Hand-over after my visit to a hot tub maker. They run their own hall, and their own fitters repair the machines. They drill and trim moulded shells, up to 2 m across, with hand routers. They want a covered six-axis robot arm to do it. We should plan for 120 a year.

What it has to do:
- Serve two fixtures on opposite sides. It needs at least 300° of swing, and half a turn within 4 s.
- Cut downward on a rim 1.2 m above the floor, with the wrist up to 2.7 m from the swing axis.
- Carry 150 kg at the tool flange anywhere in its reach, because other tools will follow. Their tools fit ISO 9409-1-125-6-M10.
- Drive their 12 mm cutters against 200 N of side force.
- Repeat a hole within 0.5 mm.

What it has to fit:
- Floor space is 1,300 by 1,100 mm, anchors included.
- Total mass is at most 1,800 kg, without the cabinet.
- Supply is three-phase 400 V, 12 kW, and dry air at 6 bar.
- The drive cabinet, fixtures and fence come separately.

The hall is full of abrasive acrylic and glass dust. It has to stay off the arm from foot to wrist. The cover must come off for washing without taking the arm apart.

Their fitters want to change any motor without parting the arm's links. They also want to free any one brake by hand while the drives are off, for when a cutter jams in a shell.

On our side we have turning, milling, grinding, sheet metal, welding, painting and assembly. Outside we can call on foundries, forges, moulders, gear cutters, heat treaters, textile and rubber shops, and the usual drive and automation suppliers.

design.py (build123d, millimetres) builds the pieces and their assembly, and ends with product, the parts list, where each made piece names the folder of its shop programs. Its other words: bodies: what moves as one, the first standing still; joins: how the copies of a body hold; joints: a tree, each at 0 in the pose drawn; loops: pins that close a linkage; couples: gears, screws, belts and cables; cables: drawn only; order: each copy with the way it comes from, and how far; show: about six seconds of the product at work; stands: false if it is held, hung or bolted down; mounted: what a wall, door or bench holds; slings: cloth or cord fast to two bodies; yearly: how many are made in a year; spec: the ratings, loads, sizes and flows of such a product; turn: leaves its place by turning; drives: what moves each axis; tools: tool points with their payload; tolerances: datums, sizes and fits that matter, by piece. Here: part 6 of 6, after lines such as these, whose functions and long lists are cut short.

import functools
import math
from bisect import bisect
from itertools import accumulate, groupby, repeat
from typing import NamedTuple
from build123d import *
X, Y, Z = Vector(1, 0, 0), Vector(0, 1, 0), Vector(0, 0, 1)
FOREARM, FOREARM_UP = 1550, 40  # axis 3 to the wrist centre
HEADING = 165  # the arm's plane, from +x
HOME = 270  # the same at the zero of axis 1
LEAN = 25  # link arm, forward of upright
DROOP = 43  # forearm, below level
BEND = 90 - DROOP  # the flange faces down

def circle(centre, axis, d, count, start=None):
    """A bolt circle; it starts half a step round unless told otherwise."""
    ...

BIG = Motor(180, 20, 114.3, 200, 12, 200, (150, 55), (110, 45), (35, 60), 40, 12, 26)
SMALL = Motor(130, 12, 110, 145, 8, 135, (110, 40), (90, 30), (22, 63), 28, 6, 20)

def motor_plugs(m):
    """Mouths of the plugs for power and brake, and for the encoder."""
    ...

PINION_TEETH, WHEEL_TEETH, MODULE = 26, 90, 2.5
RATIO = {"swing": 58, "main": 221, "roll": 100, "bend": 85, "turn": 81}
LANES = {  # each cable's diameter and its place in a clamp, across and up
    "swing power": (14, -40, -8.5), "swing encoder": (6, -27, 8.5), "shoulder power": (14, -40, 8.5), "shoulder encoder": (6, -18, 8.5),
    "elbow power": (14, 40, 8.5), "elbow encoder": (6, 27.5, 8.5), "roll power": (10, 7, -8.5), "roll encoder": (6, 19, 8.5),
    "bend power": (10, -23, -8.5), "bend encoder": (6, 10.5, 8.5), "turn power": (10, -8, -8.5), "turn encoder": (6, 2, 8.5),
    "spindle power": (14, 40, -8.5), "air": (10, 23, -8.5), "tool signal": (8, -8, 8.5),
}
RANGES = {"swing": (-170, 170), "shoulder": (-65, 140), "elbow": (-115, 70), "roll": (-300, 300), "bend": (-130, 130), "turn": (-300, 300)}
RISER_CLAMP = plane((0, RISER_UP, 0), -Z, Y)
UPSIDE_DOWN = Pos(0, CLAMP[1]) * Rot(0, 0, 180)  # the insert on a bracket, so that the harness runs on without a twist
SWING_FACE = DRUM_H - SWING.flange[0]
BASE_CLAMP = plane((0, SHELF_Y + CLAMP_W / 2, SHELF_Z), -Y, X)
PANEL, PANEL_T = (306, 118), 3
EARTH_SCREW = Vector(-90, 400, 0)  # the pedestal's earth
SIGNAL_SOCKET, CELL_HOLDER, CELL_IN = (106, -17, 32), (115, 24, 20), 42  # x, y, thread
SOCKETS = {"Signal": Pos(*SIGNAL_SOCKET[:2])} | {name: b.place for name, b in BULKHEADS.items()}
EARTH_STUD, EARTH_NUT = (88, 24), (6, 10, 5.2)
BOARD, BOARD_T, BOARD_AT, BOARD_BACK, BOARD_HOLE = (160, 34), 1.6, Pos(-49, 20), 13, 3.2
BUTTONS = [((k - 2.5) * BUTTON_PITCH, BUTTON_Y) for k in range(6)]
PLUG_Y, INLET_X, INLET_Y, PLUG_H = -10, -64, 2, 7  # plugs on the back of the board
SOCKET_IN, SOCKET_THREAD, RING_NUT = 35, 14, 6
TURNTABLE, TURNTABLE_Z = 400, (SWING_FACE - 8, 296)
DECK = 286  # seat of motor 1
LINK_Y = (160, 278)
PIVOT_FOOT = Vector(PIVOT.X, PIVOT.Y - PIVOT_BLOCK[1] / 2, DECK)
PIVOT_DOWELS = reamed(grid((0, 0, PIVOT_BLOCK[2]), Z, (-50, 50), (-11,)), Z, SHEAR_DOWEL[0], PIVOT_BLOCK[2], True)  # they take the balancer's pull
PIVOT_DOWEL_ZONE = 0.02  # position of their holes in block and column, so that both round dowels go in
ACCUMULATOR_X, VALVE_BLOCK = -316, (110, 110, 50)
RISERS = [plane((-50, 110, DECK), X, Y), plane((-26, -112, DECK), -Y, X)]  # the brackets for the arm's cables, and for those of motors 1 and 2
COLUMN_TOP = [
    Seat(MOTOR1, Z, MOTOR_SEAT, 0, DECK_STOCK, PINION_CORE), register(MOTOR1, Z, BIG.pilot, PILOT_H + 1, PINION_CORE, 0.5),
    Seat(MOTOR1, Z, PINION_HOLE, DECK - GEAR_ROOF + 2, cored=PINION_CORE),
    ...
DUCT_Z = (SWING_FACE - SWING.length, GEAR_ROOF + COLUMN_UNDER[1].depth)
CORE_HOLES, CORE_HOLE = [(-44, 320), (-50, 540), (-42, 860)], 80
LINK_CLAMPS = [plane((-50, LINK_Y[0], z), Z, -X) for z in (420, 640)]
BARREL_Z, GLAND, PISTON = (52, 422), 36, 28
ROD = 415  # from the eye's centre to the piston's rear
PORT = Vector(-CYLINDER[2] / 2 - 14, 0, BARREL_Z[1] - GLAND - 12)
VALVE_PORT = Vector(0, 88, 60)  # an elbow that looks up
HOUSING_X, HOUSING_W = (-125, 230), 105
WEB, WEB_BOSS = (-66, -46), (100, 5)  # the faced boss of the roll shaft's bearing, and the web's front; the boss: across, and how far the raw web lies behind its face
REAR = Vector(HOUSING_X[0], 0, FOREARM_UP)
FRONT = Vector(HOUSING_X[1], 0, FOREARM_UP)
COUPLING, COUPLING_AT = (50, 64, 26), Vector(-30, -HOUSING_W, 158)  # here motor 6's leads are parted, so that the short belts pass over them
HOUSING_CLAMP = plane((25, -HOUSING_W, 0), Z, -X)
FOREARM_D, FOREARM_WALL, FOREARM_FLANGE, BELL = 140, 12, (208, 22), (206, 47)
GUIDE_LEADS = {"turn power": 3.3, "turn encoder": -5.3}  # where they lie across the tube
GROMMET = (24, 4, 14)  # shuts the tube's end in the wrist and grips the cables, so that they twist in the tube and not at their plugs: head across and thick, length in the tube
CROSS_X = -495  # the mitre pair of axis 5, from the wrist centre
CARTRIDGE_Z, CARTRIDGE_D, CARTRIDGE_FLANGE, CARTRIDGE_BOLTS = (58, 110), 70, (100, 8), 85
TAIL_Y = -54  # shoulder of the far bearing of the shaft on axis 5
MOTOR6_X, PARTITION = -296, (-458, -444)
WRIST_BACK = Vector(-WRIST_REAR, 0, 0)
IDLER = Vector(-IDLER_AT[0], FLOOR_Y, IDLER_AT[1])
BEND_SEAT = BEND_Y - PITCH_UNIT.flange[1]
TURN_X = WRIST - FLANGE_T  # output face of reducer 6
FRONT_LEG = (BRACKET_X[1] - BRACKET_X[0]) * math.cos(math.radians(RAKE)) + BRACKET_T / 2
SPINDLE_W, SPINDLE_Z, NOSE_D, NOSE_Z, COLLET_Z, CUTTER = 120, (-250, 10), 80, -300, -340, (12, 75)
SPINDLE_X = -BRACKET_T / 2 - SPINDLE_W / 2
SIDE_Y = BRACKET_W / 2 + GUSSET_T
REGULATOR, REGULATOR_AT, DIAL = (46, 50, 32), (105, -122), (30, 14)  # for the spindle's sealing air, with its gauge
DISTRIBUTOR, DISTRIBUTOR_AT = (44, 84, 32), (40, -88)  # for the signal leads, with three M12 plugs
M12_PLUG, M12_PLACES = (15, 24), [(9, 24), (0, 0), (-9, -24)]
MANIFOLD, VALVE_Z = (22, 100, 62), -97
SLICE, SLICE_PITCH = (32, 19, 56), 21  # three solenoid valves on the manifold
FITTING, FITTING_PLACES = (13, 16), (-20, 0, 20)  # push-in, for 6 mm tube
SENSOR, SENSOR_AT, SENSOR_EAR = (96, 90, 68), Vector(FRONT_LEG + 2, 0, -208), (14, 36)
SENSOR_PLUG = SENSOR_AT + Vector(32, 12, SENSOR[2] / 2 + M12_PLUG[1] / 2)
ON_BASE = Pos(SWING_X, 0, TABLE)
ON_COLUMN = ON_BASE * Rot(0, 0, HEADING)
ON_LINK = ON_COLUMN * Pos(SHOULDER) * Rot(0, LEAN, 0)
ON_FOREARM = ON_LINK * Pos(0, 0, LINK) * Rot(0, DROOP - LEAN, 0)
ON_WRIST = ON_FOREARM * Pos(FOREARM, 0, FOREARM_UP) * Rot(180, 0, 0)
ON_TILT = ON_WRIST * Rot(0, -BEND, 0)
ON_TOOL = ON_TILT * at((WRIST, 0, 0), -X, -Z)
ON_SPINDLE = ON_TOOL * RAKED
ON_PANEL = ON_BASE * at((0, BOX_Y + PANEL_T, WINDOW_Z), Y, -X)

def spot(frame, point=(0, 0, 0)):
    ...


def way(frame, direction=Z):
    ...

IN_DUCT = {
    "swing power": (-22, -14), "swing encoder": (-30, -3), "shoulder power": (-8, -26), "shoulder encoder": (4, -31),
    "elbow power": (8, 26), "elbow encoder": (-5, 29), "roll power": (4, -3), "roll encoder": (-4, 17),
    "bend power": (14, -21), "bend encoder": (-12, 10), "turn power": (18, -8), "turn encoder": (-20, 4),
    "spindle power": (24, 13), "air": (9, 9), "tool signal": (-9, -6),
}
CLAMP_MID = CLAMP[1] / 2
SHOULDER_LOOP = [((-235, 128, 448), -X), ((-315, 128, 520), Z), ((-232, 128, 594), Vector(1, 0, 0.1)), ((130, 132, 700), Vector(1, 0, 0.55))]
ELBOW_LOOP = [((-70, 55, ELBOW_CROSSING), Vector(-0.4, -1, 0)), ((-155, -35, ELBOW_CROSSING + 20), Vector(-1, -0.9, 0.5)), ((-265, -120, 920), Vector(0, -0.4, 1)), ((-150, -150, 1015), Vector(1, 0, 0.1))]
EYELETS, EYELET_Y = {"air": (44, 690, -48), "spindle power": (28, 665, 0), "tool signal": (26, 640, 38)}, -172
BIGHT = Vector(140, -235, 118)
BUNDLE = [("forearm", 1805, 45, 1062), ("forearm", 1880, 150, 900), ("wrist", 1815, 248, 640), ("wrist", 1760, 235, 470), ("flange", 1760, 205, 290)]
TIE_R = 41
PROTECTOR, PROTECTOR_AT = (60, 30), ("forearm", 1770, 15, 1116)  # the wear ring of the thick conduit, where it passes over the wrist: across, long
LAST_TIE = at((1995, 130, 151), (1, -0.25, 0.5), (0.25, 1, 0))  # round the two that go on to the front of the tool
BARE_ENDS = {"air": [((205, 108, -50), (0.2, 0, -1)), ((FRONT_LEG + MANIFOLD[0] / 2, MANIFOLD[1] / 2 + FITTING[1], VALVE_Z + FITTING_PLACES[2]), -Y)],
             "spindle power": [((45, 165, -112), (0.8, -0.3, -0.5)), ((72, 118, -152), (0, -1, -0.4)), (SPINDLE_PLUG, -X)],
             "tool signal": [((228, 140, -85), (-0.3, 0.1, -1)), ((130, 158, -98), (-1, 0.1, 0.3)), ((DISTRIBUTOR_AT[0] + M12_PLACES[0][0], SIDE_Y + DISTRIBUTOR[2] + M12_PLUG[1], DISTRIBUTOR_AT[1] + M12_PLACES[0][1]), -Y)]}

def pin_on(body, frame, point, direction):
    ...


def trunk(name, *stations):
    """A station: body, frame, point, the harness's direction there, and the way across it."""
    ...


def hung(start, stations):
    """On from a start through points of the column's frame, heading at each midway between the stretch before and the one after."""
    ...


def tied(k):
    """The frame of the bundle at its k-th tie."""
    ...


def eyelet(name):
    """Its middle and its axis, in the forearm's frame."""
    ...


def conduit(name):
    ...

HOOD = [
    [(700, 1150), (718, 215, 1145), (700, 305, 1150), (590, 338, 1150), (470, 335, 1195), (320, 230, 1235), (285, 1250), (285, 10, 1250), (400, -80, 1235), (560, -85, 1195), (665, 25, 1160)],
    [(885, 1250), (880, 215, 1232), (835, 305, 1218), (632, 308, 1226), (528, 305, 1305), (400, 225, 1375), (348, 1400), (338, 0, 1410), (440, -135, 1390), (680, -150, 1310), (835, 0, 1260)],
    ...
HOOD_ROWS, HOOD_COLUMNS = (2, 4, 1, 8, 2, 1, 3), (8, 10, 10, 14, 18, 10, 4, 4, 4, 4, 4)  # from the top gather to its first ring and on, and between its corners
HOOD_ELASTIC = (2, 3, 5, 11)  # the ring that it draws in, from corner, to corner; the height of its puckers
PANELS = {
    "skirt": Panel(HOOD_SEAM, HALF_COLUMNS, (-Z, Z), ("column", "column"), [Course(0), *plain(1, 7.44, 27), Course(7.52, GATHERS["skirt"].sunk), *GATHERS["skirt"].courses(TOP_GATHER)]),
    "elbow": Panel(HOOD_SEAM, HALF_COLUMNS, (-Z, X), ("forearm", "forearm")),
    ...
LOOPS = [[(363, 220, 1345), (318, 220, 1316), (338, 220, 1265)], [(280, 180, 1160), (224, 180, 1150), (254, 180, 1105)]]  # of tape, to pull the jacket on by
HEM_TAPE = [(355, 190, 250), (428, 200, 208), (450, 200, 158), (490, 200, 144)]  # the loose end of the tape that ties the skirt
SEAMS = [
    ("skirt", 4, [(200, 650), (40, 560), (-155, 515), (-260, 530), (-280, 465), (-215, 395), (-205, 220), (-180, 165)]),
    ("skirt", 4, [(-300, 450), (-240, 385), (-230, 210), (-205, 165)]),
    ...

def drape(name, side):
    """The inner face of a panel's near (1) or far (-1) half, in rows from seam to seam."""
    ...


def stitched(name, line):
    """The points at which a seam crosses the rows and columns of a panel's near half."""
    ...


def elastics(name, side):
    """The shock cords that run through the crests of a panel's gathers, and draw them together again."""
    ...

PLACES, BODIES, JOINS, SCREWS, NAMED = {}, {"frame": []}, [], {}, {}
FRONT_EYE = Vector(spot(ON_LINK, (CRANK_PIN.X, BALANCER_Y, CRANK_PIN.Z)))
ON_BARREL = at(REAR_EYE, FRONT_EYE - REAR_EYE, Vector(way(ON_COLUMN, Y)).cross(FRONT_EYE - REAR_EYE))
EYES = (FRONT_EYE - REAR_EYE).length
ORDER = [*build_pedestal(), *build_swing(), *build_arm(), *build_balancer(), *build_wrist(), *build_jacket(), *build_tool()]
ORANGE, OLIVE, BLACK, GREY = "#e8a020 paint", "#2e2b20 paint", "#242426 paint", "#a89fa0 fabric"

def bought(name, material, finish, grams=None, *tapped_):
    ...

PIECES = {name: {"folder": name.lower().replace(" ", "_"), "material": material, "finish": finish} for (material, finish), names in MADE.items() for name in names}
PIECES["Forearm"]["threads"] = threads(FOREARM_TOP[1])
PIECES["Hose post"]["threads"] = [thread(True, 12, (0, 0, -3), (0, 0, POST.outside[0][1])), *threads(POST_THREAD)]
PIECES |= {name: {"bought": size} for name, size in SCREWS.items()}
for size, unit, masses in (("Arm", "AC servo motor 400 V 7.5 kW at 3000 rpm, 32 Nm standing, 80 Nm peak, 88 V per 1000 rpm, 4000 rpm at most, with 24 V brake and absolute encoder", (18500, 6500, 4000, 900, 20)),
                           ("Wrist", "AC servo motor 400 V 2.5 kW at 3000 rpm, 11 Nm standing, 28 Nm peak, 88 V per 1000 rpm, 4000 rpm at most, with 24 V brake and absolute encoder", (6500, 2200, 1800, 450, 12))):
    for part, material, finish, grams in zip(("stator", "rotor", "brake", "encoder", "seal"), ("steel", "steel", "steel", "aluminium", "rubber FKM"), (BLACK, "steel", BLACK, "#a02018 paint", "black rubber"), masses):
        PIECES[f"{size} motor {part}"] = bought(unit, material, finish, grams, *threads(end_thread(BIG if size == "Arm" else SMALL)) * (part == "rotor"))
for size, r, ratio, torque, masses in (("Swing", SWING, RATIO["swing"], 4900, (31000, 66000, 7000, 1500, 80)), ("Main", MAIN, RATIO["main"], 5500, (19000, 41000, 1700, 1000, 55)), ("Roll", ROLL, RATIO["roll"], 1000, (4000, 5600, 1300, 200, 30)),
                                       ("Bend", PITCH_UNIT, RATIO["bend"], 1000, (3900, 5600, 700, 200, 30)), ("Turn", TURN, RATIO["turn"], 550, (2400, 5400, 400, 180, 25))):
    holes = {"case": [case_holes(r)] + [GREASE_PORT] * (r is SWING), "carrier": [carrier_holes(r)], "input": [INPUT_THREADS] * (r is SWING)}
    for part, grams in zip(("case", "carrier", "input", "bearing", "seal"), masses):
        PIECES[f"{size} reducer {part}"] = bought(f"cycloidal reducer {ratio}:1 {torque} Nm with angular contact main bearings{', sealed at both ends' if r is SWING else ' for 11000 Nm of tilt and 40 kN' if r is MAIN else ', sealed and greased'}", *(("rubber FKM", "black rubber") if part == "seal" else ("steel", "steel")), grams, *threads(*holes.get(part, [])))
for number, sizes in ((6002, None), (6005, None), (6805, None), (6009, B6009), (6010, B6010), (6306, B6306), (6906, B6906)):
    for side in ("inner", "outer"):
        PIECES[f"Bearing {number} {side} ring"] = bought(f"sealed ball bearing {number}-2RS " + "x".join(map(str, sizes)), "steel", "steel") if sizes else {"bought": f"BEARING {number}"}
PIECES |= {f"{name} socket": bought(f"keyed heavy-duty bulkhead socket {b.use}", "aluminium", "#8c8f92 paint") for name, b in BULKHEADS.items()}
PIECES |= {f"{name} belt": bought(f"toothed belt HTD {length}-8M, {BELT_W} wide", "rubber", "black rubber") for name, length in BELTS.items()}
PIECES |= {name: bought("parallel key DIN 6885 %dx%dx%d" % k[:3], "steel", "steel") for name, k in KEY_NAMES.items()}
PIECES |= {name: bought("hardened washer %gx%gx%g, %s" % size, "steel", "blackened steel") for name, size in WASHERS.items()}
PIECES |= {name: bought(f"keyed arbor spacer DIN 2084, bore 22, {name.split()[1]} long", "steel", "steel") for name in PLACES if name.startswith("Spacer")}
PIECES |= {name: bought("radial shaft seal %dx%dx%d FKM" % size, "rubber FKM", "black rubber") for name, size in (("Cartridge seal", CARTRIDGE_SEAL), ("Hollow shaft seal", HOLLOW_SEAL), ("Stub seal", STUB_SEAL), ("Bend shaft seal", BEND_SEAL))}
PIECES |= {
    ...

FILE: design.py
    "Air valve": bought("manifold of three solenoid valves 24 V 3 W with silencer", "aluminium", BLACK, 1100), "Distance sensor": bought("laser distance sensor 24 V 2 W in a purged housing", "aluminium", BLACK, 1400),
}

TOLERANCES = {name: {"datums": [tuple(seat)], "features": [{"at": tuple(p - holes.axis * holes.depth / 2), "size": "H7", "position": PIVOT_DOWEL_ZONE} for p in holes.points]}
              for name, seat, holes in (("Column", PIVOT_FOOT, COLUMN_TOP[9]), ("Pivot block", Vector(), PIVOT_DOWELS))}


def hinge(name, on, moves, frame, point=(0, 0, 0), axis=Z, posed=0):
    return {"name": name, "type": "hinge", "on": on, "moves": moves, "at": spot(frame, point), "axis": way(frame, axis), **({"range": [end - posed for end in RANGES[name]]} if name in RANGES else {})}


# At full stretch the arm and 150 kg of payload, the tool included, ask about 10370 N m of the shoulder: the balancer leaves 5630 to its drive.
AXES = {  # rated torque, speed
    "swing": (4900, 110), "shoulder": (5500, 100), "elbow": (5500, 105), "roll": (1000, 170), "bend": (1000, 120), "turn": (550, 200)}
JOINTS = [
    hinge("swing", "frame", "column", ON_COLUMN, posed=HEADING - HOME),
    hinge("shoulder", "column", "link", ON_LINK, axis=Y, posed=LEAN),
    hinge("elbow", "link", "forearm", ON_FOREARM, axis=Y, posed=DROOP - LEAN),
    hinge("roll", "forearm", "wrist", ON_WRIST, WRIST_BACK, X),  # the ranges are the arm's own; software limits suit axes 4 and 6 to the hoses
    hinge("bend", "wrist", "tilt", ON_WRIST, axis=-Y, posed=BEND),
    hinge("turn", "tilt", "flange", ON_TILT, (TURN_X, 0, 0), X),
    hinge("spindle", "flange", "spindle", ON_SPINDLE, (SPINDLE_X, 0, NOSE_Z)),
    *[hinge(f"{axis} rotor", body, f"{axis} rotor", NAMED[f"{axis} motor"][2], axis=Z * (-1 if axis == "swing" else 1)) for axis, body in zip(AXES, ("column", "column", "link", "forearm", "forearm", "wrist"))],
    hinge("swing input", "column", "swing input", ON_COLUMN, (0, 0, SWING_FACE)),
    hinge("roll shaft", "forearm", "roll shaft", ON_FOREARM, (WEB[0], 0, FOREARM_UP), X),
    hinge("bend shaft", "wrist", "bend shaft", ON_WRIST, WRIST_BACK, X),
    hinge("relay", "wrist", "relay", ON_WRIST, (CROSS_X, CARTRIDGE_Z[0], 0), Y),
    hinge("bend input", "wrist", "bend input", ON_WRIST, (0, BEND_SEAT, 0), Y),
    hinge("idler", "wrist", "idler", ON_WRIST, IDLER, Y),
    hinge("turn shaft", "tilt", "turn shaft", ON_TILT, (0, TAIL_Y, 0), Y),
    hinge("turn input", "tilt", "turn input", ON_TILT, (CARTRIDGE_Z[0], 0, 0), X),
    hinge("barrel", "column", "barrel", ON_BARREL, axis=Y),
    {"name": "rod", "type": "slide", "on": "barrel", "moves": "rod", "at": tuple(FRONT_EYE), "axis": way(ON_BARREL), "range": [BARREL_Z[0] + 4 + ROD - EYES, BARREL_Z[1] - GLAND - PISTON + ROD - EYES]},
]


def geared(follows, drive, ratio, *between, **how):
    return {"follows": follows, "drive": drive, "ratio": ratio, "between": list(between), **how}


def belt_drive(follows, drive, belt, *between):
    return {"follows": follows, "drive": drive, "between": list(between), "belt": belt}


COUPLES = [
    geared("swing input", "swing", RATIO["swing"], "Swing reducer input-1", "Swing reducer carrier-1", unit=True),
    geared("swing rotor", "swing input", -WHEEL_TEETH / PINION_TEETH, "Swing pinion-1", "Swing wheel-1"),
    geared("shoulder rotor", "shoulder", RATIO["main"], "Main reducer input-1", "Main reducer carrier-1", unit=True),
    geared("elbow rotor", "elbow", -RATIO["main"], "Main reducer input-2", "Main reducer carrier-2", unit=True),
    geared("roll shaft", "roll", RATIO["roll"], "Roll reducer input-1", "Roll reducer carrier-1", unit=True),
    belt_drive("roll rotor", "roll shaft", "Short belt-1", "Motor pulley-3", "Hollow pulley-2"),
    geared("bend input", "bend", -RATIO["bend"], "Bend reducer input-1", "Bend reducer carrier-1", unit=True),
    belt_drive("relay", "bend input", "Bend belt-1", "Motor pulley-1", "Hollow pulley-1"),
    belt_drive("idler", "bend input", "Bend belt-1", "Idler roller-1", "Hollow pulley-1"),
    geared("bend shaft", "relay", 1, "Front mitre gear-1", "Mitre gear-3"),
    belt_drive("bend rotor", "bend shaft", "Short belt-2", "Motor pulley-4", "Bend pulley-1"),
    geared("turn input", "turn", RATIO["turn"], "Turn reducer input-1", "Turn reducer carrier-1", unit=True),
    geared("turn shaft", "turn input", -1, "Mitre gear-2", "Mitre gear-1"),
    belt_drive("turn rotor", "turn shaft", "Turn belt-1", "Motor pulley-2", "Turn pulley-1"),
]
CARRIED = {"bend": "roll", "turn": "bend"}  # their shafts pass through the axis before

# Supply, all from the cabinet through the three sockets in the base, each line fused there:
#   Power socket:  3 x 400 V from one servo drive for each axis, 22 A standing and 55 A peak for axes 1 to 3 (4 x 4 mm2), 7.6 A and 19 A for axes 4 to 6 (4 x 1 mm2); 340 V of back-EMF at the top speeds.
#                  Its earth goes to each motor and to the stud in the panel, and from there by a strap to the pedestal.
#                  24 V from each drive to J1 to J6 of the brake board, and on to its brake by a screened pair in the power cable; 24 V, 4.5 A to J7 for the release buttons, only while the cabinet's key switch is at 'release'.
#   Signal socket: 5 V, 0.3 A and a serial line for each encoder, from its drive; the cell beside it keeps their turn counts for over a year without power.
#   Tool socket:   3 x 400 V, 10 A and earth from the spindle's inverter; 24 V, 1 A and signals for the distributor, and on from it to the sensor and the valves; dry air at 6 bar.
#   The work cell's stop buttons open two channels in the cabinet: the drives halt the axes and the spindle, the brakes close, and then the torque is cut (stop category 1).
#   A 33 V suppressor across each brake lets it close in its rated time, in a power cut too.
def clamped(name, body, frame, way_=1):
    """Through a clamp, along its z or against it."""
    _, u, v = LANES[name]
    return [pin_on(body, frame, (u, CLAMP_MID + v, way_ * z), Z * way_) for z in (-20, 20)]


def behind(socket, x, y, heading=-Z):
    return pin_on("frame", ON_PANEL * SOCKETS[socket], (x, y, -SOCKET_IN), heading)


TERMINALS = {  # where each cable leaves the back of its socket
    "swing power": ("Power", 46, -4), "shoulder power": ("Power", 30, -4), "bend power": ("Power", 15, -6), "turn power": ("Power", 2, -6), "roll power": ("Power", -11, -6), "elbow power": ("Power", -27, -4),
    "spindle power": ("Tool", -18, 0), "air": ("Tool", -2, 0), "tool signal": ("Tool", 12, 0),
    **{f"{axis} encoder": ("Signal", p.X, p.Y) for axis, p in zip(AXES, circle((0, 0, 0), Z, 16, 6))},
}


def from_socket(name):
    """From its socket through the clamp in the base, under reducer 1 and up the duct."""
    u, v = IN_DUCT[name]
    below = (ON_BASE.inverse() * ON_COLUMN * Pos(u, v, 0)).position
    return [behind(*TERMINALS[name]), *clamped(name, "frame", ON_BASE * BASE_CLAMP.location), pin_on("frame", ON_BASE, (below.X, below.Y + 50, 30 + LANES[name][2]), -Y),
            pin_on("frame", ON_COLUMN, (u, v, DUCT_Z[0] + 12), Z), pin_on("column", ON_COLUMN, (u, v, TURNTABLE_Z[1] + 10), Z)]


def from_board(x, y):
    return pin_on("frame", ON_PANEL * BOARD_AT, (x, y, -PANEL_T - BOARD_BACK - BOARD_T - PLUG_H), -Z)


def brake_lead(axis, x):
    """From the board to the clamp in the base, and on in the sleeve of the motor's power cable."""
    return [from_board(x, PLUG_Y), *to_motor(f"{axis} power")[1:]]


def panel_lead(start, *terminal):
    """From a plug or terminal behind the panel to the back of a socket."""
    end = behind(*terminal, Z)
    (x0, y0, z0), (x1, y1, _) = (spot(ON_PANEL.inverse(), p[1]) for p in (start, end))
    bow = min(z0, -SOCKET_IN) - 19 - abs(x1 - x0) / 5
    return [start, pin_on("frame", ON_PANEL, ((x0 + x1) / 2, (y0 + y1) / 2, bow), (x1 - x0, y1 - y0, 0)), end]


def up_the_link(name):
    loop_ = [("column", ON_COLUMN, point, along, along.cross(Y)) for point, along in SHOULDER_LOOP]
    riser = clamped(name, "column", ON_COLUMN * RISERS[0].location * RISER_CLAMP.location * UPSIDE_DOWN)
    return from_socket(name) + riser + trunk(name, *loop_) + [p for on in LINK_CLAMPS for p in clamped(name, "link", ON_LINK * on.location)]


def past_the_elbow(name):
    loop_ = [("link", ON_LINK, point, along, -X + along.normalized() * along.normalized().X) for point, along in ELBOW_LOOP]
    return up_the_link(name) + trunk(name, *loop_) + clamped(name, "forearm", ON_FOREARM * HOUSING_CLAMP.location)


def motor_plug(name):
    axis, lead = name.split()
    body = dict(zip(AXES, ("column", "column", "link", "forearm", "forearm", "wrist")))[axis]
    return pin_on(body, NAMED[f"{axis} motor"][2], motor_plugs(BIG if axis in ("swing", "shoulder", "elbow") else SMALL)[lead == "encoder"], -X)


def at_coupling(name, end):
    return pin_on("forearm", ON_FOREARM, COUPLING_AT + Vector(end * COUPLING[0] / 2, -COUPLING[2] / 2, -8 if "encoder" in name else 8), -X)


def to_motor(name):
    """Motor 6's cables end at their coupling."""
    axis, lead = name.split()
    frame, k, plug = NAMED[f"{axis} motor"][2], lead == "encoder", motor_plug(name)
    if axis in ("swing", "shoulder"):
        riser = clamped(name, "column", ON_COLUMN * RISERS[1].location * RISER_CLAMP.location * UPSIDE_DOWN, -1)
        return from_socket(name) + riser + [pin_on("column", ON_COLUMN, (-70, -200, (480, 525)[k]), (-1, 0, (-0.2, 0.4)[k]))] * (axis == "swing") + [plug]
    if axis == "elbow":
        x, z = CORE_HOLES[2]
        return up_the_link(name) + [pin_on("link", ON_LINK, (x + (-12, 12)[k], 84, 782), Z), *[pin_on("link", ON_LINK, (x + (-12, 12)[k], y, z), Y) for y in (LINK_Y[0], LINK_Y[1] + 20)],
                                    *[pin_on("link", ON_LINK, (0, 470, 985), (0, 1, 0.6))] * k, plug]
    if axis == "turn":
        return past_the_elbow(name) + [at_coupling(name, 1)]
    over_cover = pin_on("forearm", ON_FOREARM, (-70, -126 - 8 * k, {"roll": 78, "bend": 108}[axis] - 12 * k), -X)
    return past_the_elbow(name) + [over_cover, pin_on("forearm", frame, motor_plugs(SMALL)[k] + Vector((42, 62)[k], 0, 45), -Z), plug]


def through_the_forearm(name):
    """Motor 6's leads, from their coupling down the guide tube."""
    k = "encoder" in name
    side = GUIDE_LEADS[name] * Y
    return [at_coupling(name, -1), pin_on("forearm", ON_FOREARM, (-185, -148, FOREARM_UP + (40, 25)[k]), (-1, 0, -0.9)), pin_on("forearm", ON_FOREARM, (-248 - 10 * k, -62, FOREARM_UP + (8, -8)[k]), Y),
            pin_on("forearm", ON_FOREARM, REAR - X * 60 - side, X), pin_on("wrist", ON_WRIST, X * (PARTITION[1] + GROMMET[1]) + side, X), motor_plug(name)]


def to_tool(name):
    """On from the clamp on the arm housing, and inside its conduit to the tool."""
    middle = eyelet(name)[0]
    beside_housing = [("forearm", ON_FOREARM, (130, -HOUSING_W - CLAMP_MID, 85), X, Z), ("forearm", ON_FOREARM, FRONT + Vector(30, -HOUSING_W - 18, 30), (1, 0, -0.2), (0.2, 0, 1))]
    return past_the_elbow(name) + trunk(name, *beside_housing) + [pin_on("forearm", ON_FOREARM, (middle.X - 15, -FOREARM_D / 2 - 9, middle.Z), X), pin_on("forearm", ON_FOREARM, middle + Vector(32, 50), -Y)] + conduit(name) + [pin_on("flange", ON_SPINDLE, *place) for place in BARE_ENDS[name]]


def tie(body, frame):
    return [pin_on(body, ON_COLUMN * frame, (X * TIE_R).rotate(Axis.Z, angle), Y.rotate(Axis.Z, angle)) for angle in range(0, 361, 90)]


def protector():
    body, point, heading = next(pin for pin in conduit("air") if pin[1] == spot(ON_COLUMN, PROTECTOR_AT[1:]))
    return [[body, tuple(Vector(point) + Vector(heading) * side * PROTECTOR[1] / 2), heading] for side in (-1, 1)]


def on_cloth(body, points):
    """A seam or a tape through points of the column's frame."""
    kept = points[:1]
    for p in points[1:]:
        kept += [p] * (math.dist(tuple(p), tuple(kept[-1])) > 14)
    start = pin_on(body, ON_COLUMN, kept[0], Vector(kept[1]) - Vector(kept[0]))
    return [start, *hung(start, [(body, *p) for p in kept[1:]])]


def on_tool(*places):
    return [pin_on("flange", ON_SPINDLE, *place) for place in places]

def purge_line(k, drop):
    """From a valve to the sensor's shutter or its window, with a flat loop of spare length."""
    y, z = k * SLICE_PITCH, SENSOR_AT.Z + 14 - drop
    return on_tool(((FRONT_LEG + MANIFOLD[0] + SLICE[0] + FITTING[1], y, VALVE_Z - 12), X), ((242, y + 12, -150), (0.25, 0.2, -1)), ((285, y + 42, z), (1, 0.1, -0.3)), ((325, y + 21, z - 8), -Y),
                   ((285, y, z - 4), (-1, 0, 0.2)), (SENSOR_AT + Vector(SENSOR[0] / 2 + FITTING[1], y, 18), -X))


def from_manifold(k):
    return (FRONT_LEG + MANIFOLD[0] / 2, MANIFOLD[1] / 2 + FITTING[1], VALVE_Z + FITTING_PLACES[k]), Y


def to_distributor(k):
    return (DISTRIBUTOR_AT[0] + M12_PLACES[k][0], SIDE_Y + DISTRIBUTOR[2] + M12_PLUG[1], DISTRIBUTOR_AT[1] + M12_PLACES[k][1]), -Y


CABLES = [{"d": d, "finish": "#24406e plastic" if name == "air" else "black plastic" if name in EYELETS else "green plastic" if "encoder" in name else "orange plastic", "through": to_tool(name) if name in EYELETS else to_motor(name)} for name, (d, _, _) in LANES.items()]
CABLES += [{"d": LANES[name][0], "finish": finish, "through": through_the_forearm(name)} for name, finish in (("turn power", "orange plastic"), ("turn encoder", "green plastic"))]
BRAKE_LEADS = [way_ for axis, (x, _) in zip(AXES, BUTTONS) for way_ in (brake_lead(axis, x), panel_lead(from_board(x + 2.5, PLUG_Y), "Power", 0.6 * x - 20, 7))]
CELL_LEAD = panel_lead(pin_on("frame", ON_PANEL, (*CELL_HOLDER[:2], -CELL_IN), -Z), "Signal", 0, 0)
EARTH_LEAD = panel_lead(pin_on("frame", ON_PANEL, (*EARTH_STUD, -12), -Z), "Power", 50, 12)
EARTH_STRAP = [pin_on("frame", ON_PANEL, (*EARTH_STUD, 6), Z), pin_on("frame", ON_BASE, EARTH_SCREW + Vector(0, -5, 5), (0, 0.4, -1))]
BALANCER_HOSE = [pin_on("column", ON_COLUMN, VALVE_PORT + Vector(ACCUMULATOR_X, 0, DECK), Z), pin_on("column", ON_COLUMN, (-345, 135, 425), (-0.1, 1, 0.3)), pin_on("column", ON_COLUMN, (-230, 240, 460), (1, 0.1, 0.4)),
                 pin_on("barrel", ON_BARREL, PORT + Vector(-80, 0, -80), Z), pin_on("barrel", ON_BARREL, PORT, X)]  # DN 8, 330 bar
CABLES += [{"d": 4, "finish": "grey plastic", "through": way_} for way_ in (*BRAKE_LEADS, through_the_forearm("turn power"), panel_lead(from_board(INLET_X, INLET_Y), "Power", -48, -6), CELL_LEAD)]
CABLES += [{"d": 4, "finish": "green plastic", "through": way_} for way_ in (EARTH_LEAD, EARTH_STRAP)]
CABLES += [{"d": 16, "finish": "black rubber", "through": BALANCER_HOSE}]
CABLES += [{"d": d, "finish": "#2a2a2c plastic", "through": conduit(name)} for name, (d, *_) in EYELETS.items()]
CABLES += [{"d": PROTECTOR[0], "finish": "#8c8f92 plastic", "through": protector()}]
CABLES += [{"d": 4, "finish": "white plastic", "through": tie(*place)} for place in (*[(body, tied(k)) for k, (body, *_) in enumerate(BUNDLE)], ("flange", LAST_TIE))]
CABLES += [{"d": 7, "finish": GREY, "through": [pin_on("link", ON_COLUMN, p, heading) for p, heading in zip(points, (-X, -Z, X))]} for points in LOOPS]
TRIMMINGS = [*((d, PANELS[panel].follows[0], stitched(panel, line)) for panel, d, line in SEAMS), (18, "column", HEM_TAPE),
             (5, "link", drape("elbow", 1)[sum(HOOD_ROWS[:HOOD_ELASTIC[0]]) + 3][sum(HOOD_COLUMNS[:HOOD_ELASTIC[1]]):sum(HOOD_COLUMNS[:HOOD_ELASTIC[2]])]),
             *((4, PANELS[panel].follows[side < 0], line) for panel in ("skirt", "wrist") for side in (1, -1) for line in elastics(panel, side))]
CABLES += [{"d": d, "finish": GREY, "through": on_cloth(body, points)} for d, body, points in TRIMMINGS]
CABLES += [{"d": 6, "finish": finish, "through": purge_line(k, drop)} for finish, k, drop in (("black plastic", -1, 0), ("red plastic", 0, 12), ("red plastic", 1, 24))]
CABLES += [{"d": 5, "finish": "black plastic", "through": on_tool(*way_)} for way_ in (  # the valves' solenoids, and the sensor
    (from_manifold(1), ((135, 135, -88), (-1, 0.7, 0)), ((70, 150, -84), -X), to_distributor(1)),
    ((SENSOR_PLUG, Z), ((186, 45, -138), Y), ((160, 125, -158), (-1, 0.8, -0.2)), ((70, 148, -140), (-1, 0, 0.6)), to_distributor(2)))]
REGULATOR_MID = Vector(REGULATOR_AT[0], SIDE_Y + REGULATOR[2] / 2, REGULATOR_AT[1])
CABLES += [{"d": 6, "finish": "#24406e plastic", "through": on_tool(*way_)} for way_ in (  # sealing air, through the regulator to the spindle's nose
    (from_manifold(0), ((175, 104, -125), (1, 0.5, -0.6)), ((196, 98, -150), (0.3, -0.6, -0.3)), ((192, 80, -128), (-0.7, 0, 0.7)), (REGULATOR_MID + X * (REGULATOR[0] / 2 + FITTING[1]), -X)),
    ((REGULATOR_MID - Z * (REGULATOR[1] / 2 + FITTING[1]), -Z), ((60, 76, -196), (-1, 0, -0.1)), ((-30, 74, -200), (-1, 0, -0.3)), ((SPINDLE_X, 72, -245), -Z), ((SPINDLE_X, NOSE_D / 2, NOSE_Z + 25), -Y)))]
RETRACTOR = [pin_on("forearm", ON_FOREARM, BIGHT + Vector(EYELETS["tool signal"][2] - BIGHT.Z, 0, FOREARM_UP), -X), pin_on("forearm", ON_COLUMN, HOOD[4][8], (-0.7, 0.3, 0.4))]  # from the bight to a loop on the hood
CABLES += [{"d": 8, "finish": "black rubber", "through": RETRACTOR}]

product = {
    "name": "Jacketed six-axis trimming robot on a pedestal",
    "yearly": 120,
    "pieces": PIECES,
    "bodies": BODIES,
    "joins": JOINS,
    "tolerances": TOLERANCES,
    "joints": JOINTS,
    "couples": COUPLES,
    "loops": [{"between": ["rod", "link"], "at": tuple(FRONT_EYE), "axis": way(ON_COLUMN, Y)}],
    "drives": [{"joint": axis, "by": NAMED[f"{axis} motor"][:2], "rated": torque, "peak": 2.5 * torque, "speed": speed, "brake": True, **({"with": CARRIED[axis]} if axis in CARRIED else {})} for axis, (torque, speed) in AXES.items()]
              + [{"joint": "spindle", "by": ["Spindle housing-1", "Spindle rotor-1"], "rated": 2.4, "peak": 3.6, "speed": 24000 * 6}],
    "tools": [{"on": "Tool flange-1", "at": spot(ON_TOOL), "payload_kg": 150}],
    "slings": [[f"Protective jacket {panel} {side}-1", *bodies] for panel, bodies in (("skirt", ("column", "link")), ("elbow", ("link", "forearm")), ("wrist", ("wrist", "tilt"))) for side in ("near", "far")],
    "cables": CABLES,
    "order": ORDER,
    "show": [
        {"move": {"shoulder": -6, "elbow": -8, "bend": 14, "spindle": 720}, "seconds": 1},
        {"move": {"swing": 12, "roll": 25, "bend": -10, "turn": 40, "spindle": 1800}, "seconds": 1},
        {"move": {"swing": -12, "shoulder": 4, "elbow": -14, "roll": -25, "turn": -40, "spindle": 2880}, "seconds": 1.2},
        {"move": {"swing": 195, "shoulder": -8, "elbow": -6, "roll": 0, "bend": 14, "turn": 0}, "seconds": 2.2},
        {"move": {"swing": 0, "shoulder": 0, "elbow": 0, "bend": 0}, "seconds": 2.2}],
    "stands": False,
    "mounted": [f"Anchor lug-{k + 1}" for k in range(4)],
    "spec": {"grams": 1600000, "volts": 400, "watts": 12000, "mates": [["Tool flange-1", "PCD 125"]],  # the mass is a round estimate: arm 1090 kg, pedestal 480 kg, tool and jacket 40 kg
             "loads": [{"on": "Tool flange-1", "newtons": 1500}, {"on": "Cutter-1", "newtons": 200, "way": way(ON_SPINDLE, Y)}]},
}
